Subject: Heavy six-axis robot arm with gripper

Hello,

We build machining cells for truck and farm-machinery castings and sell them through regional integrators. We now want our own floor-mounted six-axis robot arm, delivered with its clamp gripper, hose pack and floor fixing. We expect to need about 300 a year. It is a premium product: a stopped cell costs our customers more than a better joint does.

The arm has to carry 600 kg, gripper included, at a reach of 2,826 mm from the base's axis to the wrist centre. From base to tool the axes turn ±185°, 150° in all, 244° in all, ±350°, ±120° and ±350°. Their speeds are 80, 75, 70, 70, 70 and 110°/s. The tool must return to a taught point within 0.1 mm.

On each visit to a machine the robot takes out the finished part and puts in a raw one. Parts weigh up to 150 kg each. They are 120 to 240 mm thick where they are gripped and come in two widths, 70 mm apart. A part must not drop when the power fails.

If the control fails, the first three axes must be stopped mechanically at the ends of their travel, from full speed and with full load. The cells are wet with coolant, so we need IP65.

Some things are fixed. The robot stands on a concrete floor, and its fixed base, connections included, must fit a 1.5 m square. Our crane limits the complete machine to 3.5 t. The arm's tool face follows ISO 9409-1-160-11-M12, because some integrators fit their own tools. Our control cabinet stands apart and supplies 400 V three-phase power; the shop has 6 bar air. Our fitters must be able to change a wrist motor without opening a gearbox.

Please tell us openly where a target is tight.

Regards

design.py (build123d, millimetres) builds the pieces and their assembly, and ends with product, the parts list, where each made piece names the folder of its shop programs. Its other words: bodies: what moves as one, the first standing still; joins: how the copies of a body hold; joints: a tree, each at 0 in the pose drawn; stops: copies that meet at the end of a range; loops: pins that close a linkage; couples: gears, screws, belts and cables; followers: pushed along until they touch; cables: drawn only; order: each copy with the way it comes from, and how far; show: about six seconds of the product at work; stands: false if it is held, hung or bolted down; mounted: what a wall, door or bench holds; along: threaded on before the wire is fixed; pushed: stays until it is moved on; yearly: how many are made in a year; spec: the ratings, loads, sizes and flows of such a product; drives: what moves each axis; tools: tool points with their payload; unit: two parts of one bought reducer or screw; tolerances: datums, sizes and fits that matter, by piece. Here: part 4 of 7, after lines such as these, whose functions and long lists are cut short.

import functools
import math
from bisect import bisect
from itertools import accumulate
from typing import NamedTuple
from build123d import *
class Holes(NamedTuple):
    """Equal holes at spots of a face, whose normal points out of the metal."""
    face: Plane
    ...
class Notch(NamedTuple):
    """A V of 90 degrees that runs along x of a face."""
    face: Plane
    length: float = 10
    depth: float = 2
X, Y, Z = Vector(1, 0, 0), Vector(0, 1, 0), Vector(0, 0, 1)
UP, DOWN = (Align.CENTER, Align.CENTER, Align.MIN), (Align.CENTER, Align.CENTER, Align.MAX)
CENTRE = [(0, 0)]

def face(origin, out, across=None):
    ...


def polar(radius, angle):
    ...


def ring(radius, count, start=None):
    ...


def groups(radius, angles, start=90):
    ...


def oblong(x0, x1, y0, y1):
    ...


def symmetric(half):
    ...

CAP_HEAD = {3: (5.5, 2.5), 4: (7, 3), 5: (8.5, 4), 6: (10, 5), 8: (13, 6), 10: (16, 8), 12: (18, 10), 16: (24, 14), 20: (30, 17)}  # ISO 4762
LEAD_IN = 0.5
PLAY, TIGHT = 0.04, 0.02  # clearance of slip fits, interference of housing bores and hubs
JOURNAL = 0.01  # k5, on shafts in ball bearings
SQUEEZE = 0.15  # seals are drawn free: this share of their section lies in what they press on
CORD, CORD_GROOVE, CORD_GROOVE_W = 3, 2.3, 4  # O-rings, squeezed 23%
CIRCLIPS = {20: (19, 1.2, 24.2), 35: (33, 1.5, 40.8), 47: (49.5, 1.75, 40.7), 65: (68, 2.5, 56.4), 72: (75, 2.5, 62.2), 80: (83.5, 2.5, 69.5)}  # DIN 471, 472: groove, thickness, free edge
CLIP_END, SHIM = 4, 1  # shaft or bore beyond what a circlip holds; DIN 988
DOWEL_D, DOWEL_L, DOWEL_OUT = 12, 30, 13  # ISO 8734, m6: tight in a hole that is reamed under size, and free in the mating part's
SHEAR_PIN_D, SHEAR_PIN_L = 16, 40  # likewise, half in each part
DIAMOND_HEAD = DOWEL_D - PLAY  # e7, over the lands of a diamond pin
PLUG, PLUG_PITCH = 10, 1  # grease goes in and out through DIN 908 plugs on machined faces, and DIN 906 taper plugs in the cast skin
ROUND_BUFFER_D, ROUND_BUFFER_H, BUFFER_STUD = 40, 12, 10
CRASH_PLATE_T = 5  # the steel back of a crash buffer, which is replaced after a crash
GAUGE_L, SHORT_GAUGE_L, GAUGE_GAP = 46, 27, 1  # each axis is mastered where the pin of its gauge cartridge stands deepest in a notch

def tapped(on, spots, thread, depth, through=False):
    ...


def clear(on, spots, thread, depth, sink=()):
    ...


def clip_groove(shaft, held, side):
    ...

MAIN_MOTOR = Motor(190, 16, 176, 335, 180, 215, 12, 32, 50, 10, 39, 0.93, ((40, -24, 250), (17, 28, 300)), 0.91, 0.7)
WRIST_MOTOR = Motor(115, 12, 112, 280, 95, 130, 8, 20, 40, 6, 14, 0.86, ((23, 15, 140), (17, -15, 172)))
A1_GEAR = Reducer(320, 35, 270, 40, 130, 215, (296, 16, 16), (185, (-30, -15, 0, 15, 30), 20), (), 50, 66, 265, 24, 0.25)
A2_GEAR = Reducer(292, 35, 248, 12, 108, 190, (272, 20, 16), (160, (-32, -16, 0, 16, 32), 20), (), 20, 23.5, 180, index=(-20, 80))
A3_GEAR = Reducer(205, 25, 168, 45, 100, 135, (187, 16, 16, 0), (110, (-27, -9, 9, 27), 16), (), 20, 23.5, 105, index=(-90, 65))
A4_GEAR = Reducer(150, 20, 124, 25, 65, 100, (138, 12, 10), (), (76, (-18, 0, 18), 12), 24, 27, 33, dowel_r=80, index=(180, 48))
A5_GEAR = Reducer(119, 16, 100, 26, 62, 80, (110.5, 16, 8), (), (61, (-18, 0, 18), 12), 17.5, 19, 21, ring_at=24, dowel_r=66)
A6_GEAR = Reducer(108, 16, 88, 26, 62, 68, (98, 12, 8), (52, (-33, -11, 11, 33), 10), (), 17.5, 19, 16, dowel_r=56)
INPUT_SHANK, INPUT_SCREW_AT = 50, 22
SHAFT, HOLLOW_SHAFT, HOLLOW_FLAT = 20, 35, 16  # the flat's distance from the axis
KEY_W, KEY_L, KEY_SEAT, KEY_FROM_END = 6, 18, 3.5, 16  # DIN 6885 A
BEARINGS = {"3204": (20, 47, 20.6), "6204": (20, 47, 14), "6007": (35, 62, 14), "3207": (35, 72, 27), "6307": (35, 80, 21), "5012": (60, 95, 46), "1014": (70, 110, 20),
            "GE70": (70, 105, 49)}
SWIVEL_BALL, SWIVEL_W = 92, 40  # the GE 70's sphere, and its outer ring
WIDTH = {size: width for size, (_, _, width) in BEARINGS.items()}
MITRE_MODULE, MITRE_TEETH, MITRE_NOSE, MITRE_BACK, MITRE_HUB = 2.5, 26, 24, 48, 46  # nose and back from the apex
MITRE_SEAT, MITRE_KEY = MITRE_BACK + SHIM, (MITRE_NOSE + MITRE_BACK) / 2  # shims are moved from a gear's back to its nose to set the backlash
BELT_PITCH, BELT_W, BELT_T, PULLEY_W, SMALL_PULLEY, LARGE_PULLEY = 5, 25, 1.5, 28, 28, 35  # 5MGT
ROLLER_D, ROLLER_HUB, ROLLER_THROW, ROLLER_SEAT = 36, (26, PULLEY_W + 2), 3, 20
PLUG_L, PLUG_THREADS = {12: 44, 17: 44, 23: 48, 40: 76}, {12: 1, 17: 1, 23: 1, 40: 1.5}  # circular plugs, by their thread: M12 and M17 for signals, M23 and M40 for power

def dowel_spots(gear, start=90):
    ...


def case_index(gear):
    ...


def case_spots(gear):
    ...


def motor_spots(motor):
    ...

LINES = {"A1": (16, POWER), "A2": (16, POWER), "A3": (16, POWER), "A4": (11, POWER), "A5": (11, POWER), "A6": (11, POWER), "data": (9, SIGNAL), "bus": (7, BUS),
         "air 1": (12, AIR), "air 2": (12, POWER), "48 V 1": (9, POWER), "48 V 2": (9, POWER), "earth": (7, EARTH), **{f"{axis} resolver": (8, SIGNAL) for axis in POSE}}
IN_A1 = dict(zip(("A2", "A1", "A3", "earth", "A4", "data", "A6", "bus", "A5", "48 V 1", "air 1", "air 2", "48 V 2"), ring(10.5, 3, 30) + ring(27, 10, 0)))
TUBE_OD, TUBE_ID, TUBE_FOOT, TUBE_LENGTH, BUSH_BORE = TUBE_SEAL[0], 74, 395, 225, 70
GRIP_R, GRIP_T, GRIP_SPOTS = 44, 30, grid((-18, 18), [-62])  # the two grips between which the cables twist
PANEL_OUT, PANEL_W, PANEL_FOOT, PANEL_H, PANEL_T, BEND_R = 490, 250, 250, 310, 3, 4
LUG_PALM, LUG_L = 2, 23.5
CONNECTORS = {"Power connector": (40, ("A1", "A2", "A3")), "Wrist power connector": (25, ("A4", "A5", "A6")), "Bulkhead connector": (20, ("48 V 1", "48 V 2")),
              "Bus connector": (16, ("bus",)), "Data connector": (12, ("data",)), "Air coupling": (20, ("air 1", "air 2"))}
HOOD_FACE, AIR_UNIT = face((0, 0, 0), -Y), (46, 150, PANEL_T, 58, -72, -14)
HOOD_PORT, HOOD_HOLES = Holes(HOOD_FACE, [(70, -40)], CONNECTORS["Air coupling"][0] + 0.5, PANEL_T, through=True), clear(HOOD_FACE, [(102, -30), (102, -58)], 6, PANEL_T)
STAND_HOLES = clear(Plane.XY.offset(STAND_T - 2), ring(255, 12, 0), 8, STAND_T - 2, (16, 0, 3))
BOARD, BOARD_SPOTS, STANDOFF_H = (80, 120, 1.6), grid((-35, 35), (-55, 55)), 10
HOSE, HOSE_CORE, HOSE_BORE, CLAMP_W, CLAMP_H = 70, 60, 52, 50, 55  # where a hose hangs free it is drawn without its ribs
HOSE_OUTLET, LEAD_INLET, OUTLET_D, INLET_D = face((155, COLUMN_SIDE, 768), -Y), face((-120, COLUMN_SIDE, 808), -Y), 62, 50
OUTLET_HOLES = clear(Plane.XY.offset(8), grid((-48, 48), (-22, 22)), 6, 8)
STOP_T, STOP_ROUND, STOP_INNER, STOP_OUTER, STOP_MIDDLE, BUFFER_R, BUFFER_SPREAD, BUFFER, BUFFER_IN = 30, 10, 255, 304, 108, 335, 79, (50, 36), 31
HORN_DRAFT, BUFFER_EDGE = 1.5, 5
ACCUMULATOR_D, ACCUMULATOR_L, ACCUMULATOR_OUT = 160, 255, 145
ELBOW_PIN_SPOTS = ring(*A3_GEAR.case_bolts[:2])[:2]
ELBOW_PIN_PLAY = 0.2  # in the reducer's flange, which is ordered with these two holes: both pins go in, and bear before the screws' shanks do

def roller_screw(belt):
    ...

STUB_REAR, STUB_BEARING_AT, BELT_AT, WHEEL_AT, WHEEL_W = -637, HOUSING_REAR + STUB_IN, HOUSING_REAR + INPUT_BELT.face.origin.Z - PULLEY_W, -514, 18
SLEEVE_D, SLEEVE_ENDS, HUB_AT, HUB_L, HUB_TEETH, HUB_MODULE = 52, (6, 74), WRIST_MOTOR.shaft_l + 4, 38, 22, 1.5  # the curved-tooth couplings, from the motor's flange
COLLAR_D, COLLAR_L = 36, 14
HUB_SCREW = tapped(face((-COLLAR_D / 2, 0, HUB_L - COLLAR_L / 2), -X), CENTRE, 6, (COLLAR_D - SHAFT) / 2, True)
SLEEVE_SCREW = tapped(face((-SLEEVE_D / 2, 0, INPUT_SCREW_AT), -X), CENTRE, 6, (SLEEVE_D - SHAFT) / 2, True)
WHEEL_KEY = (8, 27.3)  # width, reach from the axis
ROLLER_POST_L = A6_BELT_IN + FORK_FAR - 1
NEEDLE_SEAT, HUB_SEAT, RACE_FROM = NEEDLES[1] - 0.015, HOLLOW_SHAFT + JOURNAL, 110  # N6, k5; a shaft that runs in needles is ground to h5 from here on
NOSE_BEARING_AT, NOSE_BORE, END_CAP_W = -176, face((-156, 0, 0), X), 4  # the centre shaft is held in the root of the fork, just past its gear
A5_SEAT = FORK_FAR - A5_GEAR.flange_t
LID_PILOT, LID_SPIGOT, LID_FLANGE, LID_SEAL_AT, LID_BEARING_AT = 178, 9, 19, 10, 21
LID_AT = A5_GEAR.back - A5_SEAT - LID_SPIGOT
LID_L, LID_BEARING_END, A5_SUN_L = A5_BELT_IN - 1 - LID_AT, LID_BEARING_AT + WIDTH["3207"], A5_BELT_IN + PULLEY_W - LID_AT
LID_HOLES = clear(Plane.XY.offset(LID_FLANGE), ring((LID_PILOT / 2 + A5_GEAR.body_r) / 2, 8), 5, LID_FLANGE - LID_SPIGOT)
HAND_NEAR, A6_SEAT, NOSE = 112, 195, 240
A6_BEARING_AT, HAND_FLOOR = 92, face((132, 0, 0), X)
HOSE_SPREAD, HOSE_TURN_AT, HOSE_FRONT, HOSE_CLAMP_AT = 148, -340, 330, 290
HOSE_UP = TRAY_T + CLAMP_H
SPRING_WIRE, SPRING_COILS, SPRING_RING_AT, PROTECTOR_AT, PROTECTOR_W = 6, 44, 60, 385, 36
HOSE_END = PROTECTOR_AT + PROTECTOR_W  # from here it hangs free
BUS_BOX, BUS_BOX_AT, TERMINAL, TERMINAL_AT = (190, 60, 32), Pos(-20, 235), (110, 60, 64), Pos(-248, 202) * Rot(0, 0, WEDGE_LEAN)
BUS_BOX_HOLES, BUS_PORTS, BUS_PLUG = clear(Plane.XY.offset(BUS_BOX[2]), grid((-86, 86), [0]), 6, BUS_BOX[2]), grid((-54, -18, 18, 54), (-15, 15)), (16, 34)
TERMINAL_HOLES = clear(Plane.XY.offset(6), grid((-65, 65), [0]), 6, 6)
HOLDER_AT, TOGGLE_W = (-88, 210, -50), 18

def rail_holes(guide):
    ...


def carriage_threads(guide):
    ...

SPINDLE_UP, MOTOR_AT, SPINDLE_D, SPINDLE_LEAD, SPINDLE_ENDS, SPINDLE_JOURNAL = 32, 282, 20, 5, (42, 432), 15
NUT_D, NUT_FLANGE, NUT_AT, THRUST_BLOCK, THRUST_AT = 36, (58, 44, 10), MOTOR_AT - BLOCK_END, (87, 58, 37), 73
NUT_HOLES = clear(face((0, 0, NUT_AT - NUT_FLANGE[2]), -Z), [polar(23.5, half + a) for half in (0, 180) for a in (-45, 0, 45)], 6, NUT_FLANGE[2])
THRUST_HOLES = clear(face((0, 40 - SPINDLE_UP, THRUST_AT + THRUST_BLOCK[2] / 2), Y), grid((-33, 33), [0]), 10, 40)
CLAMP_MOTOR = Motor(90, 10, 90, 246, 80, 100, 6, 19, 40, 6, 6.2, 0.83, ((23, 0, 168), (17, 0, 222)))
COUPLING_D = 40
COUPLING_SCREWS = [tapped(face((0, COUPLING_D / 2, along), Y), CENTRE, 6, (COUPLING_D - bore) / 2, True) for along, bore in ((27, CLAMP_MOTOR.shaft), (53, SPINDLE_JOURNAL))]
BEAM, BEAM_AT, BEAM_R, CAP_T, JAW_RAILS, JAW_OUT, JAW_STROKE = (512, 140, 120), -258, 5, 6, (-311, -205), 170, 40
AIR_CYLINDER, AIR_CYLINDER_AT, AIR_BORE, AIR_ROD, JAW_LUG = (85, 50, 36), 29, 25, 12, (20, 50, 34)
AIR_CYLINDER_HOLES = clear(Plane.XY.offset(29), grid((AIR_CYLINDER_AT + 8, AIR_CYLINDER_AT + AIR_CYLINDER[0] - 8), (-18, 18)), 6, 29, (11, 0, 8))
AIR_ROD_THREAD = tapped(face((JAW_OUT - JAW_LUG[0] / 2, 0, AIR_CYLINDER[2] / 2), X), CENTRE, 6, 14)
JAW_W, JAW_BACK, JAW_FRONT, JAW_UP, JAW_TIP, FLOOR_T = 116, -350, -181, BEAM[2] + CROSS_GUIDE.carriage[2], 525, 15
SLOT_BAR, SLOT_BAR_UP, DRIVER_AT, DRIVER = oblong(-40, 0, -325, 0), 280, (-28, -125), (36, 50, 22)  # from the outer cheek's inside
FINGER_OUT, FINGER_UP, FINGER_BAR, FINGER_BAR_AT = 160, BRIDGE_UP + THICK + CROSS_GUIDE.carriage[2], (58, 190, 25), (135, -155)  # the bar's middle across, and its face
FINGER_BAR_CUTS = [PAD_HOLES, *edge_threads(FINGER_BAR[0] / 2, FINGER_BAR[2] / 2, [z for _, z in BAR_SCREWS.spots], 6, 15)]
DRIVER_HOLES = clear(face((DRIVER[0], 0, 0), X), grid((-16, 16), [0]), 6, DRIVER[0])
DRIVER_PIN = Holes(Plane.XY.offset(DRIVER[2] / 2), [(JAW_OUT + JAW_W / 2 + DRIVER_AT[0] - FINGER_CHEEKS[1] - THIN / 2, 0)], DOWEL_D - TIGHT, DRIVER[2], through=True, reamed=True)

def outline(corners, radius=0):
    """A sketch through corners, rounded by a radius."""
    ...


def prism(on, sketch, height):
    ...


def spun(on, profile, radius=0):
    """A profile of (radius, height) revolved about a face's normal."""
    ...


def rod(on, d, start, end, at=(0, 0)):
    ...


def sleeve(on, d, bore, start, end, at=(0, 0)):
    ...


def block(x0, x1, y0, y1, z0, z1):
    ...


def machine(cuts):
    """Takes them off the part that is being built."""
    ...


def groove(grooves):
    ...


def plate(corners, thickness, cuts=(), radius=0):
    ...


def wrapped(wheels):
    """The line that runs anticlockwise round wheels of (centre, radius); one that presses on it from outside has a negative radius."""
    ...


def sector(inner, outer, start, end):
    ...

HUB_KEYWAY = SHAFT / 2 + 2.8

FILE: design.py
def make_finger_bar():
    width, length, thickness = FINGER_BAR
    return plate(oblong(-width / 2, width / 2, JAW_TIP - length, JAW_TIP), thickness, FINGER_BAR_CUTS)


def make_driver_block():
    with BuildPart() as driver:
        Box(*DRIVER, align=(Align.MIN, Align.CENTER, Align.CENTER))
        machine([DRIVER_HOLES, DRIVER_PIN])
    return driver.part


# ======== Bought units

def motor_spans(motor):
    """Bore radius, bearing diameter, and the stretches of z that the parts take."""
    def span(a, b):
        return round(-b * motor.length), round(-a * motor.length)
    return round(motor.body * motor.stator) / 2, motor.shaft * 2 + 8, {"front": span(0.02, 0.08), "stator": span(0.15, 0.61), "brake": span(0.67, 0.78),
                                                   "rear": (span(0.8, 0.86)[0], span(0.8, 0.86)[0] + span(0.02, 0.08)[1] - span(0.02, 0.08)[0]), "resolver": span(0.88, 0.93)}


def socket_mouth(thread):
    """On an angled socket that stands on z = 0; its z is the way that the plug comes from."""
    return face((thread / 2 + 14, 0, thread / 2 + 9), X)


def make_motor_socket(thread):
    with BuildPart() as socket:
        Box(thread + 4, thread + 4, thread + 11, align=UP)
        chamfer(socket.faces().sort_by(Axis.Z)[-1].edges().filter_by(Axis.X), 5)
        add(rod(socket_mouth(thread), thread, -14, 0))
    return socket.part


def make_motor_housing(motor):
    bore_r, bearing_d, spans = motor_spans(motor)
    cap = -motor.length * motor.cap
    with BuildPart() as housing:
        with BuildSketch():
            Rectangle(motor.flange, motor.flange)
            Circle(motor.bolt_circle / 2 + 1.4 * motor.bolt, mode=Mode.INTERSECT)
        extrude(amount=-motor.flange_t)
        Cylinder((motor.pilot - PLAY) / 2, 3, align=UP)
        chamfer(housing.edges().sort_by(Axis.Z)[-1], LEAD_IN)
        for width, start, end in ((motor.body - 6, -motor.flange_t, spans["brake"][1]), (motor.body, spans["brake"][1], cap)):
            with BuildSketch(Plane.XY.offset(start)):
                Rectangle(width, width)
                with Locations(*ring(motor.bolt_circle / 2 + 2 * motor.bolt, 4)):  # flutes let a key reach the screws
                    Circle(3 * motor.bolt, mode=Mode.SUBTRACT)
            extrude(amount=end - start)
        for width, end in ((0.84 * motor.body, cap - 18), (0.56 * motor.body, -motor.length)):  # the cap, with a raised band, notched for its screws
            with BuildSketch(Plane.XY.offset(cap)):
                Rectangle(0.84 * motor.body, width)
                with Locations(*ring(0.7 * motor.body, 4)):
                    Circle(0.3 * motor.body, mode=Mode.SUBTRACT)
            extrude(amount=end - cap)
        add(spun(face((0, 0, -motor.length), -Z), oblong(0, motor.body / 9, -5, 12), 3))
        add([sleeve(Plane.XY, motor.bolt, motor.bolt / 2, cap - 6, cap, spot) for spot in ring(0.46 * motor.body, 4)])
        add([rod(Plane.XY, 2 * bore_r, spans["brake"][0], spans["front"][0] - 3), rod(Plane.XY, motor.shaft + 6, spans["resolver"][0] - 2, -2), rod(Plane.XY, motor.shaft + 0.6, -3, 4),
             *(rod(Plane.XY, bearing_d, *spans[part]) for part in ("front", "rear", "resolver"))], mode=Mode.SUBTRACT)
        machine([clear(Plane.XY, motor_spots(motor), motor.bolt, motor.flange_t)])
    return housing.part


def make_motor_stator(motor):
    bore_r, _, spans = motor_spans(motor)
    start, end = spans["stator"]
    with BuildPart() as stator:
        add(sleeve(Plane.XY, 2 * bore_r, 2 * bore_r * motor.gap, start, end))
        add(sleeve(Plane.XY, bore_r * 1.85, bore_r * (2 * motor.gap + 0.1), start - 15, end + 15))  # winding heads
    return stator.part


def make_motor_rotor(motor):
    bore_r, _, spans = motor_spans(motor)
    with BuildPart() as rotor:
        add(rod(Plane.XY, motor.shaft, spans["resolver"][0], motor.shaft_l))
        add(rod(Plane.XY, motor.shaft + 4, spans["rear"][1] + 0.05, spans["front"][0] - 0.05))
        add(rod(Plane.XY, 2 * bore_r * motor.gap - 1.5, *spans["stator"]))
        add(block(0, motor.shaft / 2 + 2.5, -motor.key / 2, motor.key / 2, motor.shaft_l * 0.35, motor.shaft_l - 3))
    return rotor.part


def make_motor_ring(motor, part):
    """A bearing, the brake or the resolver, standing on z = 0."""
    bore_r, bearing_d, spans = motor_spans(motor)
    outside, bore = {"front": (bearing_d, motor.shaft + PLAY), "brake": (2 * bore_r, motor.shaft + 4.5), "resolver": (bearing_d, motor.shaft + 0.5)}[part]
    return make_ring(bore, outside, spans[part][1] - spans[part][0])


def make_ring(bore, outside, width):
    with BuildPart() as part:
        Cylinder(outside / 2, width, align=UP)
        Hole(bore / 2)
    return part.part


class Inside(NamedTuple):
    planets: tuple
    flange: float
    discs: tuple
    bearing_w: float
    case_r: float
    journal_r: float
    crank_r: float
    throw: float


def inside(gear):
    """Where a reducer's parts lie along its z, and their radii."""
    start = -gear.back + gear.lead + 1
    flange = start + round(0.11 * (gear.back + gear.front)) + 1
    left = gear.front - flange
    return Inside((start, flange - 1), flange, (flange + round(0.25 * left), flange + round(0.62 * left)), round(0.18 * left), round(gear.carrier_r + 0.44 * (gear.body_r - gear.carrier_r)),
                  round(0.94 * gear.carrier_r), round(0.61 * gear.carrier_r), round(0.007 * gear.carrier_r, 1))


RING_PINS = 40


def pillars(gear, grown=0):
    at = 0.76 * gear.carrier_r
    arc = Edge.make_three_point_arc(polar(at, 72), polar(at, 90), polar(at, 108))
    return [Rot(0, 0, 120 * k) * Face(Wire([arc]).offset_2d(0.11 * gear.carrier_r + grown)) for k in range(3)]


def make_reducer_case(gear):
    part, spigot_r = inside(gear), gear.body_r - gear.play / 2
    with BuildPart() as case:
        add(spun(Plane.XY, [(part.case_r, -gear.back), (gear.body_r - 1, -gear.back), (spigot_r, 1 - gear.back), (spigot_r, 0), (gear.flange_r, 0),
                            (gear.flange_r, gear.flange_t), (spigot_r, gear.flange_t), (spigot_r, gear.front - 10), (gear.body_r - 2, gear.front - 8),
                            (part.case_r, gear.front - 8)]))
        with BuildSketch(Plane.XY.offset(part.discs[0])):  # pin ring
            Circle(part.case_r + 1)
            Circle(gear.carrier_r * 1.04, mode=Mode.SUBTRACT)
            with PolarLocations(gear.carrier_r * 1.04, RING_PINS):
                Circle(gear.carrier_r * 0.025)
        extrude(amount=part.discs[1] - part.discs[0])
        add(sleeve(Plane.XY.offset(gear.ring_at), 2 * gear.body_r, 2 * (gear.body_r - CORD_GROOVE), -CORD_GROOVE_W / 2, CORD_GROOVE_W / 2), mode=Mode.SUBTRACT)
        machine([clear(Plane.XY.offset(gear.flange_t), case_spots(gear), gear.case_bolts[2], gear.flange_t), *case_threads(gear)])
        if gear.index:
            machine([Notch(case_index(gear))])
        if gear is A3_GEAR:
            machine([Holes(Plane.XY.offset(gear.flange_t), ELBOW_PIN_SPOTS, SHEAR_PIN_D + ELBOW_PIN_PLAY, gear.flange_t, through=True)])
    return case.part


def case_threads(gear):
    back = face((0, 0, -gear.back), -Z)
    return {A1_GEAR: [tapped(back, STAND_HOLES.spots, 8, 15)], A5_GEAR: [tapped(back, LID_HOLES.spots, 5, 13)]}.get(gear, [])


def carrier_threads(gear):
    return [tapped(Plane.XY.offset(gear.front), groups(*gear.carrier_bolts[:2]), gear.carrier_bolts[2], gear.carrier_bolts[2] + 14)] if gear.carrier_bolts else []


def make_reducer_carrier(gear):
    part = inside(gear)
    with BuildPart() as carrier:
        add([rod(Plane.XY, 2 * part.journal_r, part.flange, part.discs[0]), rod(Plane.XY, 2 * gear.carrier_r, part.flange, part.discs[0] - part.bearing_w - 0.03)])
        extrude([Plane.XY.offset(part.discs[0]) * p for p in pillars(gear)], part.discs[1] - part.discs[0], Z)
        add([rod(Plane.XY, 2 * part.journal_r, part.discs[1], gear.front), rod(Plane.XY, 2 * gear.carrier_r - gear.play, part.discs[1] + part.bearing_w + 0.03, gear.front)])
        chamfer(carrier.edges().sort_by(Axis.Z)[-1], LEAD_IN)
        add([rod(Plane.XY, 2 * gear.bore_r, -gear.back, gear.front),
             *(rod(Plane.XY, 0.2 * gear.carrier_r, -gear.back, part.discs[1] + part.bearing_w, at) for at in ring(part.crank_r, 3, 30))], mode=Mode.SUBTRACT)
        machine(carrier_threads(gear))
        if gear.dowel_r:
            machine([Holes(Plane.XY.offset(gear.front), dowel_spots(gear), DOWEL_D + TIGHT, DOWEL_OUT + 1)])
        if gear.through_bolts:
            machine([clear(Plane.XY.offset(gear.front), groups(*gear.through_bolts[:2]), gear.through_bolts[2], gear.front - part.flange)])
    return carrier.part


def make_reducer_disc(gear):
    """Its lobes are drawn clear of the pins."""
    part = inside(gear)
    radius = gear.carrier_r * 1.015 - part.throw - 0.3
    with BuildPart() as disc:
        with BuildSketch():
            Polygon(*(polar(radius - 2.5 * part.throw * (k % 4 > 1), k * 90 / (RING_PINS - 1)) for k in range(4 * (RING_PINS - 1))), align=None)
            Circle(gear.bore_r + 5, mode=Mode.SUBTRACT)
            with Locations(*ring(part.crank_r, 3, 30)):
                Circle(0.15 * gear.carrier_r, mode=Mode.SUBTRACT)
        extrude(amount=(part.discs[1] - part.discs[0]) / 2 - 1)
        extrude(pillars(gear, part.throw + 1), gear.front, Z, mode=Mode.SUBTRACT)
    return disc.part


def make_reducer_crank(gear):
    part = inside(gear)
    middle = sum(part.discs) / 2
    with BuildPart() as crank:
        add(rod(Plane.XY, 0.2 * gear.carrier_r, part.planets[0], part.discs[1] + part.bearing_w))
        add(rod(Plane.XY, 2 * (part.crank_r - gear.sun_r) - 1, *part.planets))  # planet gear, at its pitch circle
        add([rod(Plane.XY, 0.3 * gear.carrier_r, part.discs[0], middle, (part.throw, 0)), rod(Plane.XY, 0.3 * gear.carrier_r, middle, part.discs[1], (-part.throw, 0))])
    return crank.part


def make_reducer_bearing(gear):
    part = inside(gear)
    return make_ring(2 * part.journal_r + 2 * PLAY, 2 * part.case_r, part.bearing_w)


def make_reducer_seal(gear):
    return make_seal(2 * gear.carrier_r, 2 * inside(gear).case_r, 6)


def make_seal(running, seat, width):
    return make_ring(*sorted((seat, running + SQUEEZE * (running - seat))), width)


def make_o_ring(bore):
    with BuildPart() as o_ring:
        Torus((bore + CORD) / 2, CORD / 2)
    return o_ring.part


def make_input_gear(gear, gap):
    """On a main motor's shaft, whose flange lies a gap from the reducer's back."""
    start, end = (gap + 6, gap + gear.lead - 2) if gear.lead else (gap + gear.back + z for z in inside(gear).planets)
    with BuildPart() as pinion:
        add([rod(Plane.XY, INPUT_SHANK, 5, start - 2), rod(Plane.XY, 2 * A2_GEAR.sun_r, start - 2, end)])
        add([rod(Plane.XY, MAIN_MOTOR.shaft + 0.02, 0, MAIN_MOTOR.shaft_l), block(0, MAIN_MOTOR.shaft / 2 + 2.8, -MAIN_MOTOR.key / 2, MAIN_MOTOR.key / 2, 0, MAIN_MOTOR.shaft_l)], mode=Mode.SUBTRACT)
        machine([INPUT_SCREW])
    return pinion.part


INPUT_SCREW = tapped(face((-INPUT_SHANK / 2, 0, INPUT_SCREW_AT), -X), CENTRE, 6, 10, True)

def make_sun_gear(gear, tail, shank, bore):
    """The input of a hollow reducer. It runs in the carrier, and its shank ends at z = tail."""
    part = inside(gear)
    with BuildPart() as sun:
        add([rod(Plane.XY, 2 * gear.bore_r - PLAY, part.planets[0], part.discs[0] + 2), rod(Plane.XY, 2 * gear.bore_r + 4, part.discs[0] + 0.05, part.discs[0] + 2),
             rod(Plane.XY, 2 * gear.sun_r, max(tail, part.planets[0] - 5), part.flange - 0.05), rod(Plane.XY, shank, tail, part.planets[0])])
        if gear is A4_GEAR:
            add(block(0, WHEEL_KEY[1] - 0.3, -WHEEL_KEY[0] / 2, WHEEL_KEY[0] / 2, tail + 1, tail + WHEEL_W - 1))
        add(rod(Plane.XY, bore, tail, gear.front), mode=Mode.SUBTRACT)
    return sun.part


def make_a5_sun_gear():
    """From the spigot of the lid, whose bearing alone carries it: it ends short of the carrier."""
    tip = -A5_SEAT - inside(A5_GEAR).planets[1] - LID_AT
    with BuildPart() as sun:
        add([rod(Plane.XY, 2 * A5_GEAR.sun_r, tip, LID_SEAL_AT), rod(Plane.XY, INPUT_SHANK, LID_SEAL_AT, LID_BEARING_AT - 1)])
        chamfer(sun.edges().sort_by(Axis.Z)[-1], 1.5)
        add([rod(Plane.XY, 44, LID_SEAL_AT, LID_BEARING_AT), rod(Plane.XY, HUB_SEAT, LID_BEARING_AT, A5_SUN_L)])
        add([block(HOLLOW_FLAT, 30, -30, 30, A5_SUN_L - PULLEY_W, A5_SUN_L), rod(Plane.XY, NEEDLE_SEAT, tip, A5_SUN_L)], mode=Mode.SUBTRACT)
        groove(clip_groove(HOLLOW_SHAFT, held, 1) for held in (LID_BEARING_END, A5_SUN_L - CLIP_END))
    return sun.part


A6_SUN_CLIPS = ((MITRE_NOSE, -1), (MITRE_SEAT, 1), (A6_BEARING_AT, -1))


def make_a6_sun_gear():
    """From the apex of its mitre gear. Its nose runs in the carrier."""
    part, tail = inside(A6_GEAR), MITRE_NOSE - CLIP_END
    with BuildPart() as sun:
        add([rod(Plane.XY, HUB_SEAT, tail, HAND_FLOOR.origin.X), rod(Plane.XY, 44, A6_BEARING_AT + WIDTH["6307"], A6_SEAT + part.planets[0] - 5),
             rod(Plane.XY.offset(A6_SEAT), 2 * A6_GEAR.sun_r, part.planets[0] - 5, part.flange - 0.5), rod(Plane.XY.offset(A6_SEAT), 2 * A6_GEAR.bore_r - PLAY, part.planets[0], part.discs[0])])
        add(block(HOLLOW_FLAT, 30, -30, 30, tail, MITRE_BACK), mode=Mode.SUBTRACT)
        groove(clip_groove(HOLLOW_SHAFT, *clip) for clip in A6_SUN_CLIPS)
    return sun.part


def hub_bore(bore, start, end):
    """The bore of a wheel: with a keyway on a solid shaft, with a flat on a hollow one."""
    if bore == SHAFT:
        add([rod(Plane.XY, bore - TIGHT, start, end), block(0, HUB_KEYWAY, -KEY_W / 2, KEY_W / 2, start, end)], mode=Mode.SUBTRACT)
    else:
        add(rod(Plane.XY, bore, start, end).cut(block(HOLLOW_FLAT, 30, -30, 30, start, end)), mode=Mode.SUBTRACT)


def make_mitre_gear(bore):
    """The apex lies at the origin."""
    pitch_r = MITRE_MODULE * MITRE_TEETH / 2
    cone = pitch_r * math.sqrt(2)
    flank = [(math.tan(math.pi / 4 + math.atan(height * MITRE_MODULE / cone)), share * 360 / MITRE_TEETH) for height, share in ((-1.25, 0.34), (0, 0.238), (1, 0.11))]

    def teeth(z):
        return Wire.make_polygon([(*polar(slope * z, k * 360 / MITRE_TEETH + side * half), z) for k in range(MITRE_TEETH) for side in (-1, 1) for slope, half in flank[::-side]])
    with BuildPart() as gear:
        add(Solid.make_loft([teeth(MITRE_NOSE), teeth(pitch_r + 3)], True))
        add(spun(Plane.XY, [(0, MITRE_NOSE), (2 * pitch_r - MITRE_NOSE, MITRE_NOSE), (0, 2 * pitch_r)]), mode=Mode.INTERSECT)  # back cone
        add(rod(Plane.XY, MITRE_HUB, pitch_r, MITRE_BACK))
        hub_bore(bore, 0, MITRE_BACK)
    return gear.part


def pulley_r(teeth):
    return teeth * BELT_PITCH / (2 * math.pi) - 0.6


def make_pulley(teeth, bore, flanged=False, cuts=()):
    rim = (PULLEY_W - BELT_W) / 2 - 0.5
    with BuildPart() as pulley:
        with BuildSketch():
            Polygon(*(polar(pulley_r(teeth) - 2 * (k % 4 > 1), k * 90 / teeth) for k in range(4 * teeth)), align=None)
        extrude(amount=PULLEY_W)
        if flanged:
            add([rod(Plane.XY, 2 * pulley_r(teeth) + 6, z, z + rim) for z in (0, PULLEY_W - rim)])
        hub_bore(bore, 0, PULLEY_W)
        machine(cuts)
    return pulley.part


def make_belt(belt):
    """Its teeth are left off."""
    def line(out):
        return wrapped([((0, 0), pulley_r(belt.teeth) + out), (belt.roller, out - BELT_T - ROLLER_D / 2), ((-belt.span, 0), pulley_r(SMALL_PULLEY) + out)][::belt.side])
    with BuildPart() as piece:
        extrude(Face(line(BELT_T), [line(0)]), BELT_W, Z)
    return piece.part


def make_roller_hub():
    d, length = ROLLER_HUB
    with BuildPart() as hub:
        add([rod(Plane.XY, d, 0, length), rod(Plane.XY, d + 4, 0, 0.9), rod(Plane.XY, d + 4, length - 0.9, length)])
        machine([Holes(Plane.XY.offset(ROLLER_SEAT), [(ROLLER_THROW, 0)], 10.5, ROLLER_SEAT, through=True, sink=(17, 0, length))])
    return hub.part


def coupling_teeth(grown):
    return outline([polar(HUB_MODULE * (HUB_TEETH / 2 + (1, 1, -1, -1)[k % 4]) + grown, k * 90 / HUB_TEETH) for k in range(4 * HUB_TEETH)])


def make_coupling_hub():
    with BuildPart() as hub:
        Cylinder(14.5, HUB_L, align=UP)
        extrude(Plane.XY.offset(2) * coupling_teeth(0), 14)
        add(rod(Plane.XY, COLLAR_D, HUB_L - COLLAR_L, HUB_L))
        hub_bore(SHAFT, 0, HUB_L)
        machine([HUB_SCREW])
    return hub.part


def make_coupling_sleeve():
    """Its funnel finds the end of the drive shaft."""
    start, end = SLEEVE_ENDS
    with BuildPart() as part:
        add(sleeve(Plane.XY, SLEEVE_D, SHAFT + TIGHT, start, end))
        add([block(0, HUB_KEYWAY, -KEY_W / 2, KEY_W / 2, start, end), prism(Plane.XY.offset(WRIST_MOTOR.shaft_l), coupling_teeth(0.1), end),
             spun(Plane.XY, [(0, end - 12), (14, end - 12), (SLEEVE_D / 2 - 1, end), (0, end)])], mode=Mode.SUBTRACT)
        machine([SLEEVE_SCREW])
    return part.part


def make_split_ring(bore, outside, width):
    with BuildPart() as part:
        extrude(Face(sector(bore / 2, outside / 2, 1, 359)), width, Z)
    return part.part


def make_gauge(length):
    return make_fitting([(PLUG, 0, length), (13, length, length + 10)], socket=5)


def make_circlip(seat):
    """Its eyes are left off."""
    root, thickness, edge = CIRCLIPS[seat]
    with BuildPart() as clip:
        extrude(Face(sector(*sorted((root / 2, edge / 2)), 15, 345)), thickness, Z)
    return clip.part


def make_end_cap():
    with BuildPart() as cap:
        Cylinder(47 / 2, END_CAP_W, align=UP)
        Cylinder(21, END_CAP_W - 1.5, align=UP, mode=Mode.SUBTRACT)
    return cap.part


def make_tube_bush():
    with BuildPart() as bush:
        add(make_fitting([(TUBE_ID + TIGHT, -12, 0), (TUBE_OD + 6, 0, 8)], bore=BUSH_BORE))
        fillet(bush.edges().group_by(Axis.Z)[-1].sort_by(SortBy.RADIUS)[0], 7)
    return bush.part


def make_cable_grip():
    with BuildPart() as grip:
        with BuildSketch():
            Circle(GRIP_R)
            add(outline(oblong(-29, 29, GRIP_SPOTS[0][1] - 11, 0), 10))
        extrude(amount=GRIP_T)
        add([rod(Plane.XY, LINES[name][0], 0, GRIP_T, spot) for name, spot in IN_A1.items()], mode=Mode.SUBTRACT)
        machine([clear(Plane.XY.offset(GRIP_T), GRIP_SPOTS, 10, GRIP_T)])
    return grip.part


def make_hose_flange():
    with BuildPart() as flange:
        extrude(outline(oblong(-57, 57, -42, 42), 12), OUTLET_HOLES.depth)
        Cylinder(HOSE / 2 + 5, CLAMP_W, align=UP)
        add([rod(Plane.XY, OUTLET_D, 0, CLAMP_W), rod(Plane.XY, HOSE, OUTLET_HOLES.depth, CLAMP_W)], mode=Mode.SUBTRACT)
        machine([OUTLET_HOLES])
    return flange.part


CLIP_EYE, CLIP_BORE = face((0, 36, 24), X), 44


def make_cable_clip():
    with BuildPart() as clip:
        add([sleeve(CLIP_EYE, CLIP_BORE + 3, CLIP_BORE, -8, 8), block(-8, 8, -8, CLIP_EYE.origin.Y - 2, 0, 2)])
        machine([clear(Plane.XY.offset(2), CENTRE, 6, 2)])
    return clip.part


def make_bearing_ring(name, inner):
    bore, outside, width = BEARINGS[name]
    race = bore + 0.35 * (outside - bore)
    return make_ring(bore, race, width) if inner else make_ring(race + 2 * PLAY, outside, width)


def make_swivel_ring(inner):
    bore, outside, width = BEARINGS["GE70"]
    with BuildPart() as part:
        with Locations((0, 0, width / 2)):
            Cylinder(outside / 2, width if inner else SWIVEL_W)
            Sphere(SWIVEL_BALL / 2 + PLAY * (not inner), mode=Mode.INTERSECT if inner else Mode.SUBTRACT)
        if inner:
            Hole(bore / 2)
    return part.part


def make_key():
    with BuildPart() as key:
        with BuildSketch(Plane.YZ.offset(SHAFT / 2 - KEY_SEAT)):
            SlotOverall(KEY_L, KEY_W, rotation=90)
        extrude(amount=KEY_W)
    return key.part


def make_cap_screw(d, length):
    head, key = CAP_HEAD[d]
    with BuildPart() as screw:
        add(spun(Plane.XY, [(0, -length), (d / 2 - 0.4, -length), (d / 2, 0.4 - length), (d / 2, 0), (head / 2, 0), (head / 2, 0.9 * d), (head / 2 - 0.1 * d, d), (0, d)]))
        with BuildSketch(Plane.XY.offset(d)):
            RegularPolygon(key / 2, 6, major_radius=False)
        extrude(amount=-0.55 * d, mode=Mode.SUBTRACT)
    return screw.part


def make_set_screw():
    with BuildPart() as screw:
        Cylinder(3, 8, align=DOWN)
        with BuildSketch():
            RegularPolygon(1.5, 6, major_radius=False)
        extrude(amount=-3.5, mode=Mode.SUBTRACT)
    return screw.part


def make_fitting(rounds, hexagon=(), bore=0, socket=0):
    """A bought part of round steps (diameter, from, to), with a hexagon (across flats, from, to) or a key socket in its top."""
    with BuildPart() as fitting:
        if hexagon:
            with BuildSketch(Plane.XY.offset(hexagon[1])):
                RegularPolygon(hexagon[0] / 2, 6, major_radius=False)
            extrude(amount=hexagon[2] - hexagon[1])
        for step in rounds:
            add(rod(Plane.XY, *step))
        if bore:
            add(rod(Plane.XY, bore, -200, 200), mode=Mode.SUBTRACT)
        if socket:
            with BuildSketch(Plane.XY.offset(rounds[-1][2])):
                RegularPolygon(socket / 2, 6, major_radius=False)
            extrude(amount=-0.8 * socket, mode=Mode.SUBTRACT)
    return fitting.part


def make_dowel(d, length):
    with BuildPart() as dowel:
        Cylinder(d / 2, length, align=UP)
        chamfer(dowel.edges().filter_by(GeomType.CIRCLE), d / 10)
    return dowel.part


def make_diamond_pin():
    """Its free end bears on two lands along y only, so it clocks a joint that a spigot centres."""
    with BuildPart() as pin:
        add(make_dowel(DOWEL_D + JOURNAL, DOWEL_L))
        with BuildSketch(Plane.XY.offset(DOWEL_L - DOWEL_OUT)):
            Circle(DOWEL_D)
            Polygon((4.5, 0), (0, 9), (-4.5, 0), (0, -9), align=None, mode=Mode.SUBTRACT)
        extrude(amount=DOWEL_OUT, mode=Mode.SUBTRACT)
        add(sleeve(Plane.XY, 2 * DOWEL_D, DIAMOND_HEAD, DOWEL_L - DOWEL_OUT, DOWEL_L), mode=Mode.SUBTRACT)
    return pin.part


def make_standoff():
    with BuildPart() as standoff:
        add(make_fitting([(3, -5, 0)], (5.5, 0, STANDOFF_H)))
        add(rod(Plane.XY, 3, 3, STANDOFF_H), mode=Mode.SUBTRACT)
    return standoff.part


def make_plug(thread):
    length = PLUG_L[thread]
    with BuildPart() as plug:
        add(make_fitting([(round(1.2 * thread), -10, length / 4), (thread + 1, 0, 0.75 * length), (round(0.8 * thread), 0, length)]))
        add(rod(Plane.XY, thread, -10, 0), mode=Mode.SUBTRACT)
    return plug.part


def make_connector(piece, flats, body=42, length=62, bore=0):
    """Through a panel whose face is z = 0, with its plug."""
    size = CONNECTORS[piece][0]
    return make_fitting([(round(0.87 * size), -42, 0), (size, -16, 0), (flats - 1, 0, body), (round(0.7 * flats), 0, length)], (flats, 0, 6), bore)


def make_eye_bolt():
    with BuildPart() as bolt:
        Cylinder(10, 30, align=DOWN)
        Cone(20, 12, 13, align=UP)
        with Locations(Location((0, 0, 37), (0, 90, 0))):
            Torus(28, 8)
    return bolt.part


def make_buffer():
    """Its steel core hands the crash buffer's force on to the horn."""
    d, length = BUFFER
    with BuildPart() as buffer:
        Cylinder(d / 2, length, align=UP)
        fillet(buffer.edges().sort_by(Axis.Z)[-1], BUFFER_EDGE)
        machine([clear(Plane.XY.offset(18), CENTRE, 10, 18, (18, 0, length))])
    return buffer.part


def make_crash_buffer(size):
    """Its cells are left off."""
    with BuildPart() as buffer:
        Box(*size, align=UP)
        machine([clear(Plane.XY.offset(CRASH_PLATE_T), CENTRE, 6, CRASH_PLATE_T, (11, 0, size[2]))])
    return buffer.part


def make_round_buffer():
    return make_fitting([(8, -BUFFER_STUD, 0), (ROUND_BUFFER_D, 0, ROUND_BUFFER_H)])


def make_accumulator():
    radius = ACCUMULATOR_D / 2
    with BuildPart() as accumulator:
        add(rod(Plane.XY, ACCUMULATOR_D, 24, ACCUMULATOR_L))
        fillet(accumulator.edges().filter_by(GeomType.CIRCLE), radius - 12)
        add(make_fitting([(24, -18, 0), (36, ACCUMULATOR_L - 4, ACCUMULATOR_L + 14)], (46, 0, 28)))
        add(rod(Plane.XY, ACCUMULATOR_D + 3, ACCUMULATOR_L / 2 + 8, ACCUMULATOR_L / 2 + 16))  # weld seam
        with Locations((-28, 0, ACCUMULATOR_L + 9)):  # the ring that tethers the gas valve's cap
            Torus(14, 1.5)
        add(rod(Plane.XY, 12, -18, 60), mode=Mode.SUBTRACT)
        add(spun(Plane.XY, [(0, 40), (radius - 14, 40), (radius - 14, ACCUMULATOR_L - 16), (0, ACCUMULATOR_L - 16)], radius - 24), mode=Mode.SUBTRACT)
    return accumulator.part


LUG_MOUTH = face((LUG_L, 0, 4), X)


def make_earth_lug(bolt):
    with BuildPart() as lug:
        with BuildSketch():
            Circle(6.5)
            Rectangle(LUG_L - 8, 6, align=(Align.MIN, Align.CENTER))
            Circle(bolt / 2 + 0.2, mode=Mode.SUBTRACT)
        extrude(amount=LUG_PALM)
        add(rod(LUG_MOUTH, 7.5, -12, 0))
    return lug.part


AIR_UNIT_BACK = HOOD_FACE.offset(-PANEL_T)
AIR_UNIT_THREADS = [Holes(AIR_UNIT_BACK, HOOD_PORT.spots, CONNECTORS["Air coupling"][0], 16, 1.5), tapped(AIR_UNIT_BACK, HOOD_HOLES.spots, 6, 16)]
AIR_INLET, AIR_OUTLET = face((AIR_UNIT[1], 22, -32), X), face((AIR_UNIT[1] - 14, 30, AIR_UNIT[4]), -Z)


def make_air_unit():
    with BuildPart() as unit:
        add(block(*AIR_UNIT))
        chamfer(unit.edges().filter_by(Axis.X), 4)
        add(spun(face((98, 32, AIR_UNIT[4]), -Z), oblong(0, 21, -5, 58), 8))  # filter bowl
        add(AIR_INLET * make_fitting([(17, 0, 36), (22, 12, 28)], (22, 0, 8)))  # quick coupling for the shop's air
        add(AIR_OUTLET * make_fitting([(15, 0, 34)], (19, 0, 12)))
        add([rod(AIR_INLET, 12, 0, 8, (22, -22)), rod(AIR_INLET, 30, 8, 22, (22, -22))])  # gauge
        add(rod(AIR_UNIT_BACK, 18, -42, 0, *HOOD_PORT.spots), mode=Mode.SUBTRACT)
        machine(AIR_UNIT_THREADS)
    return unit.part


HOSE_RUN = HOSE_FRONT - HOSE_TURN_AT


def hose_station(run):
    """A plane across the hose in its box, so far along it from the fixed end."""
    turn = min(max((run - HOSE_RUN) / HOSE_SPREAD, 0), math.pi)
    way = Vector(-math.cos(turn), -math.sin(turn), 0)
    return Plane(Vector(HOSE_TURN_AT - HOSE_SPREAD * math.sin(turn), HOSE_SPREAD * math.cos(turn), HOSE_UP) + way * (run - HOSE_RUN - turn * HOSE_SPREAD), Z, way)


HOSE_L = 2 * HOSE_RUN + math.pi * HOSE_SPREAD
HOSE_CUFF = HOSE_FRONT - HOSE_CLAMP_AT + CLAMP_W / 2
SPRING_START = HOSE_FRONT - SPRING_RING_AT


def make_tool_hose():
    ribs = 2 * round((HOSE_L - 2 * HOSE_CUFF) / 36)
    sliding = HOSE - 2  # the first clamp grips its cuff; the second only guides it
    stations = [(0, HOSE), (HOSE_CUFF, HOSE), *((HOSE_CUFF + k * (HOSE_L - 2 * HOSE_CUFF) / ribs, sliding - 8 * (k % 2)) for k in range(1, ribs + 1)), (HOSE_L, sliding)]
    with BuildPart() as hose:
        add(Solid.make_loft([Wire.make_circle(d / 2, hose_station(run)) for run, d in stations], True))
        add(rod(hose_station(SPRING_START), HOSE + 26, -30, 0))  # split ring that seats the spring
        add([rod(hose_station(run), HOSE + 12, 0, HOSE_CUFF - CLAMP_W) for run in (0, HOSE_L - HOSE_CUFF + CLAMP_W)])  # end rings
        add(Solid.revolve(Face(Wire.make_circle(HOSE_BORE / 2, hose_station(HOSE_RUN))), 180, Axis((HOSE_TURN_AT, 0, 0), Z)), mode=Mode.SUBTRACT)
        add([rod(hose_station(0), HOSE_BORE, -1, HOSE_RUN), rod(hose_station(HOSE_L), HOSE_BORE, -HOSE_RUN, 1)], mode=Mode.SUBTRACT)
        add(sleeve(hose_station(HOSE_L), HOSE - 8, HOSE_BORE, 0, HOSE_END - HOSE_FRONT))
    return hose.part


def make_hose_protector(bore):
    with BuildPart() as protector:
        add(spun(Plane.XY, oblong(bore / 2, HOSE / 2 + 14, 0, PROTECTOR_W), 7))
    return protector.part


def make_hose_socket():
    """Its neck lies in a clamp; the hose bends in its trumpet."""
    neck, bore, end = HOSE / 2, HOSE_CORE / 2, CLAMP_W / 2
    with BuildPart() as socket:
        add(spun(Plane.XY, [(bore, -end - TOGGLE_W - 4), (neck, -end - TOGGLE_W - 4), (neck, end + 1), (53, end + 1), (53, 52), (46, 64), (46, 68), (50, 70), (50, 80), (44, 80), (35, 55), (bore, end)], 1))
    return socket.part


def make_toggle_clamp():
    """It stands on its threaded foot"""
    with BuildPart() as toggle:
        with BuildSketch(face((0, 0, CLAMP_H), Y, X)):
            Circle(HOSE / 2 + 3)
            for corners in (oblong(0, 85, -13, 13), oblong(0, 165, -7, 7), oblong(-TOGGLE_W / 2, TOGGLE_W / 2, 0, CLAMP_H)):  # latch, lever, foot
                Polygon(*corners, align=None)
            Circle(HOSE / 2, mode=Mode.SUBTRACT)
        extrude(amount=TOGGLE_W / 2, both=True)
        add(rod(Plane.XY, 8, 0, 14), mode=Mode.SUBTRACT)
    return toggle.part


def make_return_spring():
    """Its round wire is drawn four-sided."""
    start, end, steps = SPRING_START + SPRING_WIRE / 2, HOSE_L - HOSE_CUFF - SPRING_WIRE / 2, 12 * SPRING_COILS
    sections = []
    for k in range(steps + 1):
        across = hose_station(start + (end - start) * k / steps)
        sections.append(Wire.make_polygon([across.from_local_coords((*polar(HOSE / 2 + 4.4 + out, 30 * k), along)) for out, along in ring(SPRING_WIRE / 2, 4, 0)]))
    with BuildPart() as spring:
        add(Solid.make_loft(sections, True), clean=False)
    return spring.part


def rail_section(guide, play):
    width, height, _ = guide.rail
    half = [(width * (0.5 - waist) + play, height * up + play * (up == 1)) for waist, up in ((0, 0), (0, 0.35), (0.125, 0.5), (0.125, 0.65), (0, 0.8), (0, 1))]
    return outline(symmetric(half))


def make_rail(guide):
    with BuildPart() as rail:
        extrude(Plane.XZ * rail_section(guide, 0), guide.rail[2] / 2, both=True)
        machine([rail_holes(guide)])
    return rail.part


def make_carriage(guide):
    width, length, height, gap = guide.carriage
    with BuildPart() as carriage:
        add([block(-width / 2, width / 2, -0.36 * length, 0.36 * length, gap, height), block(1 - width / 2, width / 2 - 1, -length / 2, length / 2, gap, height - 3)])  # body and end caps
        extrude(Plane.XZ * rail_section(guide, PLAY), length, both=True, mode=Mode.SUBTRACT)
        machine([carriage_threads(guide)])
    return carriage.part


def shaft_key(d, width, start, end, play=0):
    return block(0, d / 2 + 0.4 * width + play, -width / 2 - play, width / 2 + play, start, end)


def make_ball_screw():
    """Its ball track is left off."""
    start, end = SPINDLE_ENDS
    with BuildPart() as spindle:
        add(make_fitting([(SPINDLE_JOURNAL, start, end), (24, THRUST_AT - 10, THRUST_AT - PLAY), (SPINDLE_D, THRUST_AT + THRUST_BLOCK[2] + PLAY, end)]))  # with its lock nut
        add(shaft_key(SPINDLE_JOURNAL, 5, start + 2, start + 16))
    return spindle.part


def make_ball_nut():
    d, flats, thickness = NUT_FLANGE
    with BuildPart() as nut:
        with BuildSketch(Plane.XY.offset(NUT_AT)):
            Circle(d / 2)
            Rectangle(d, flats, mode=Mode.INTERSECT)
        extrude(amount=-thickness)
        add(rod(Plane.XY, NUT_D, NUT_AT, NUT_AT + 32))
        add(rod(Plane.XY, SPINDLE_D + 2 * PLAY, *SPINDLE_ENDS), mode=Mode.SUBTRACT)
        machine([NUT_HOLES])
    return nut.part


def make_thrust_block():
    width, height, length = THRUST_BLOCK
    shoulder = THRUST_HOLES.face.origin.Y
    with BuildPart() as thrust:
        with BuildSketch(Plane.XY.offset(THRUST_AT)):
            Polygon(*symmetric([(width / 2, -SPINDLE_UP), (width / 2, shoulder), (23, shoulder), (23, height - SPINDLE_UP)]), align=None)
            Circle(SPINDLE_JOURNAL / 2 + PLAY, mode=Mode.SUBTRACT)
        extrude(amount=length)
        machine([THRUST_HOLES])
    return thrust.part


def make_spindle_coupling():
    start, middle, end = 18, SPINDLE_ENDS[0] - 1, SPINDLE_ENDS[0] + 18
    with BuildPart() as coupling:
        add(make_fitting([(COUPLING_D, start, middle - 5), (COUPLING_D - 4, start, end), (COUPLING_D, middle + 5, end)]))
        for d, width, *ends in ((CLAMP_MOTOR.shaft, CLAMP_MOTOR.key, start, middle), (SPINDLE_JOURNAL, 5, middle, end)):
            add([rod(Plane.XY, d, *ends), shaft_key(d, width, *ends, PLAY)], mode=Mode.SUBTRACT)
        machine(COUPLING_SCREWS)
    return coupling.part


def clamp_rotor(play):
    """The shaft with its rotor, or the room that they turn in."""
    return [rod(Plane.XY, CLAMP_MOTOR.shaft + 2 * play, -190, CLAMP_MOTOR.shaft_l), rod(Plane.XY, 46 + 2 * play, -140 - play, -30 + play)]


def make_clamp_motor():
    size, length = CLAMP_MOTOR.body, CLAMP_MOTOR.length
    cap = round(-length * CLAMP_MOTOR.cap)
    with BuildPart() as case:
        Box(size, size, length, align=DOWN)
        chamfer(case.faces().sort_by(Axis.Z)[0].edges(), 7)
        with Locations(*((x, y, -CLAMP_MOTOR.flange_t) for x, y in ring(0.62 * size, 4))):  # rebates let a key reach the screws
            Box(30, 30, length, align=DOWN, mode=Mode.SUBTRACT)
        with BuildSketch(Plane.XY.offset(cap)):  # the seam of the drive's cap
            Rectangle(size + 2, size + 2)
            Rectangle(size - 3, size - 3, mode=Mode.SUBTRACT)
        extrude(amount=2, mode=Mode.SUBTRACT)
        Cylinder(CLAMP_MOTOR.pilot / 2, 3, align=UP)
        add([sleeve(Plane.XY, 9, 6, -length, 2 - length, spot) for spot in ring(22, 4)], mode=Mode.SUBTRACT)  # its sunk screws
        add(clamp_rotor(PLAY), mode=Mode.SUBTRACT)
        machine([clear(Plane.XY, motor_spots(CLAMP_MOTOR), CLAMP_MOTOR.bolt, CLAMP_MOTOR.flange_t)])
    return case.part


def make_clamp_motor_shaft():
    with BuildPart() as shaft:
        add([*clamp_rotor(0), shaft_key(CLAMP_MOTOR.shaft, CLAMP_MOTOR.key, 16, CLAMP_MOTOR.shaft_l - 2)])
    return shaft.part


def air_piston(play, travel):
    """The piston and its rod, or the room that they move in."""
    head = AIR_ROD_THREAD.face.offset(AIR_CYLINDER_AT + AIR_CYLINDER[0] - 12 - AIR_ROD_THREAD.face.origin.X)
    return [rod(head, AIR_BORE + 2 * play, -16 - travel, 0), rod(head, AIR_ROD + 2 * play, 0, AIR_ROD_THREAD.face.origin.X - head.origin.X)]


def make_air_cylinder():
    length, width, height = AIR_CYLINDER
    with BuildPart() as cylinder:
        add(block(AIR_CYLINDER_AT, AIR_CYLINDER_AT + length, -width / 2, width / 2, 0, height))
        add(air_piston(PLAY, JAW_STROKE), mode=Mode.SUBTRACT)
        machine([AIR_CYLINDER_HOLES])
    return cylinder.part


def make_air_piston():
    with BuildPart() as piston:
        add(air_piston(0, 0))
        machine([AIR_ROD_THREAD])
    return piston.part


def make_valve_terminal():
    length, width, height = TERMINAL
    with BuildPart() as terminal:
        Box(length + 36, width / 2, TERMINAL_HOLES.depth, align=UP)
        Box(length, width - 8, height - 6, align=UP)
        with GridLocations(18, 0, 6, 1):  # two end plates and four valves
            Box(16, width, height, align=UP)
        machine([TERMINAL_HOLES])
    return terminal.part


def make_bus_box():
    with BuildPart() as box:
        Box(*BUS_BOX, align=UP)
        chamfer(box.faces().sort_by(Axis.Z)[-1].edges(), 3)
        with Locations(*((x, y, BUS_BOX[2]) for x, y in BUS_PORTS)):  # its plugs
            Cylinder(BUS_PLUG[0] / 2, BUS_PLUG[1], align=UP)
        machine([BUS_BOX_HOLES])
    return box.part


# ======== Where each copy goes, in the order of assembly

# Screws are class 10.9, tightened to torque with thread locker, which also seals the through threads.
# Those through the carriers of A4 and A5 are class 12.9, tightened to 130 N m, and the faces that they clamp are degreased.
# Motor flanges, carriers and covers sit on flange sealant, which is left off

PLACES, BODIES, JOINS, ORDER = {}, {"base": []}, [], []
FLIP = Rot(180, 0, 0)


def located(frame):
    return frame.location if isinstance(frame, Plane) else frame


def way(frame, direction=Z):
    frame = located(frame)
    return [round(v, 6) for v in (frame * Pos(direction)).position - frame.position]


def point(frame, *at):
    return [round(v, 4) for v in (located(frame) * Pos(*at)).position]


def place(piece, body, *frames):
    """Lists copies of a piece on a body, and gives their names."""
    places = PLACES.setdefault(piece, [])
    names = [f"{piece}-{len(places) + k + 1}" for k in range(len(frames))]
    places += map(located, frames)
    BODIES.setdefault(body, []).extend(names)
    return names


def bring(steps, names, frame, travel):
    """They come along the frame's z, from its far side if the travel is negative."""
    steps.append({"put": names, "from": way(frame, Z * math.copysign(1, travel)), "travel": abs(travel)} if steps else {"put": names})
    return names

def fit(steps, piece, body, frame, travel, join=None, to=()):
    name = bring(steps, place(piece, body, frame), frame, travel)[0]
    JOINS.extend([name, other, join] for other in to)
    return name


def fit_group(steps, name, group, frame, travel):
    steps.append({"group": name, "steps": group})
    bring(steps, ["@" + name], frame, travel)


def screw(steps, piece, body, frame, on, spots, travel=None):
    seat = frame * on.location
    return bring(steps, place(piece, body, *(seat * Pos(at) for at in spots)), seat, travel or int(piece.rpartition("x")[2]) + 2)


def bolt_down(steps, piece, body, frame, holes, travel=None):
    return screw(steps, piece, body, frame, holes.face, holes.spots, travel)


def one_by_one(steps, onward):
    """The last step's copies come in singly, from the side: onward gives, for a copy's place, the move that leads outside."""
    step = steps.pop()
    for name in step["put"]:
        piece, _, number = name.rpartition("-")
        steps.append({"put": [name], "path": [[v * step["travel"] for v in step["from"]], onward(PLACES[piece][int(number) - 1])]})


def outward(axis, travel):
    return lambda spot: way(axis, Vector(tuple((axis.inverse() * spot).position)[:2]).normalized() * travel)


def reducer(name, gear, case_body, case_frame, carrier_body, carrier_frame):
    """Case, carrier, three cranks, then the rest."""
    part = inside(gear)
    return [*place(f"{name} case", case_body, case_frame), *place(f"{name} carrier", carrier_body, carrier_frame),
            *place(f"{name} crank", carrier_body, *(carrier_frame * Pos(at) for at in ring(part.crank_r, 3, 30))),
            *place(f"{name} disc", carrier_body, carrier_frame * Pos(part.throw, 0, part.discs[0]), carrier_frame * Pos(-part.throw, 0, sum(part.discs) / 2)),
            *place(f"{name} bearing", case_body, case_frame * Pos(0, 0, part.discs[0] - part.bearing_w), case_frame * Pos(0, 0, part.discs[1])),
            *place(f"{name} seal", case_body, case_frame * Pos(0, 0, gear.front - 14)), *place(f"{name} O-ring", case_body, case_frame * Pos(0, 0, gear.ring_at))]


MOTORS = {}


def motor(axis, kind, body, frame, rotor_frame, leads=(Z, Z)):
    """Housing, rotor, stator, then the rest. The sockets are swivelled toward their leads."""
    name, spans = "Main motor" if kind is MAIN_MOTOR else "Wrist motor", motor_spans(kind)[2]
    names = [*place(f"{name} housing", body, frame), *place(f"{name} rotor", f"{axis} rotor", rotor_frame), *place(f"{name} stator", body, frame),
             *place(f"{name} bearing", body, *(frame * Pos(0, 0, spans[end][0]) for end in ("front", "rear"))),
             *(place(f"{name} {part}", body, frame * Pos(0, 0, spans[part][0]))[0] for part in ("brake", "resolver"))]
    MOTORS[axis] = {"rotor": names[1], "stator": names[2], "frame": frame, "sockets": []}
    for (size, across, behind), lead in zip(kind.sockets, leads):
        foot = at(frame, (kind.body / 2 - 3 * (-behind > spans["brake"][1]), across, -behind), X, lead)
        names += place(f"{name} socket M{size}", body, foot)
        MOTORS[axis]["sockets"].append((size, foot * socket_mouth(size).location))
    return [{"put": names}]


def fasten_motor(axis, kind, body, group, frame, travel):
    fit_group(ORDER, f"{axis} motor", group, frame, -travel)
    screw(ORDER, "Zinc screw M12x35" if kind is MAIN_MOTOR else "Zinc screw M8x25", body, frame, face((0, 0, -kind.flange_t), -Z), motor_spots(kind))
    for size, mouth in MOTORS[axis]["sockets"]:
        fit(ORDER, f"Plug M{size}", body, mouth, 12)
        if body == "column":  # in through the opening, along the motor
            ORDER[-1] = {"put": ORDER[-1]["put"], "path": [way(mouth, Z * 12), way(frame, X * 65), way(mouth, Z * -80), way(frame, Z * -420)]}


def main_motor(axis, body, frame, travel, leads):
    group = motor(axis, MAIN_MOTOR, body, frame, frame, leads)
    pinion = fit(group, f"{axis} input gear", f"{axis} rotor", frame, 60)
    screw(group, "Set screw M6x8", f"{axis} rotor", frame, INPUT_SCREW.face.offset(-1), CENTRE)
    fasten_motor(axis, MAIN_MOTOR, body, group, frame, travel)
    return pinion


def bearing(steps, size, outer_body, inner_body, frame, travel, housing=None, shaft=None):
    outer, inner = bring(steps, place(f"Bearing {size} outer ring", outer_body, frame) + place(f"Bearing {size} inner ring", inner_body, frame), frame, travel)
    JOINS.extend([a, b, "press"] for a, b in ((outer, housing), (inner, shaft)) if b)
    return outer, inner


def key(steps, body, frame, shaft, *ats):
    names = bring(steps, place("Key", body, *(frame * Pos(0, 0, at) for at in ats)), frame * Rot(0, 90, 0), 5)
    JOINS.extend([name, shaft, "press"] for name in names)


def circlip(steps, seat, body, frame, held, side, travel, host):
    """Beside a face that lies at a height in the frame."""
    fit(steps, f"Circlip {seat}", body, frame * Pos(0, 0, held - CIRCLIPS[seat][1] * (side < 0)), travel, "snap", [host])


def dowels(steps, body, frame, holes, host, piece="Dowel"):
    """Each one's x points away from the middle of the face."""
    seat = frame * holes.face.offset(DOWEL_OUT - DOWEL_L).location
    names = place(piece, body, *(seat * Pos(x, y) * Rot(0, 0, math.degrees(math.atan2(y, x))) for x, y in holes.spots))
    JOINS.extend([name, host, "press"] for name in bring(steps, names, seat, DOWEL_L))


def gauge(steps, body, frame, short=False):
    fit(steps, "Short gauge cartridge" if short else "Gauge cartridge", body, frame * Pos(0, 0, GAUGE_GAP), (SHORT_GAUGE_L if short else GAUGE_L) + 2)


def taper_plugs(steps, body, frame, cuts):
    for holes in cuts:
        screw(steps, "Taper plug", body, frame, holes.face.offset(-1), holes.spots, 16)


def crash_buffer(steps, piece, body, seat, travel=62):
    name = fit(steps, piece, body, seat, 10)
    screw(steps, "Screw M6x16", body, seat, Plane.XY.offset(CRASH_PLATE_T), CENTRE, travel)
    return name


ROLLERS = {}


def belt(steps, name, body, frame, kind, bolt, on_post=False):
    """A belt over its open pulleys, then its roller."""
    plane = frame * kind.face.location
    copy = place(f"{name} belt", body, plane * Pos(0, 0, (PULLEY_W - BELT_W) / 2))[0]
    steps.append({"put": [copy], "in_place": "threaded"})
    foot, group = plane * Pos(*roller_screw(kind), -1), []
    fit(group, bolt, body, foot * Pos(0, 0, ROLLER_SEAT), 10)
    _, roller = bring(group, place("Roller hub", body, plane * Pos(*kind.roller, -1)) + place("Roller", f"{name} roller", plane * Pos(kind.roller)), plane, -170)
    if on_post:
        fit(group, "Roller post", body, foot * Pos(0, 0, -ROLLER_POST_L), -140)
    fit_group(steps, f"{name} roller", group, plane, 100)
    ROLLERS[f"{name} roller"] = body, plane * Pos(kind.roller), roller
    return copy


def at(frame, origin, out, across=None):
    return frame * face(origin, out, across).location
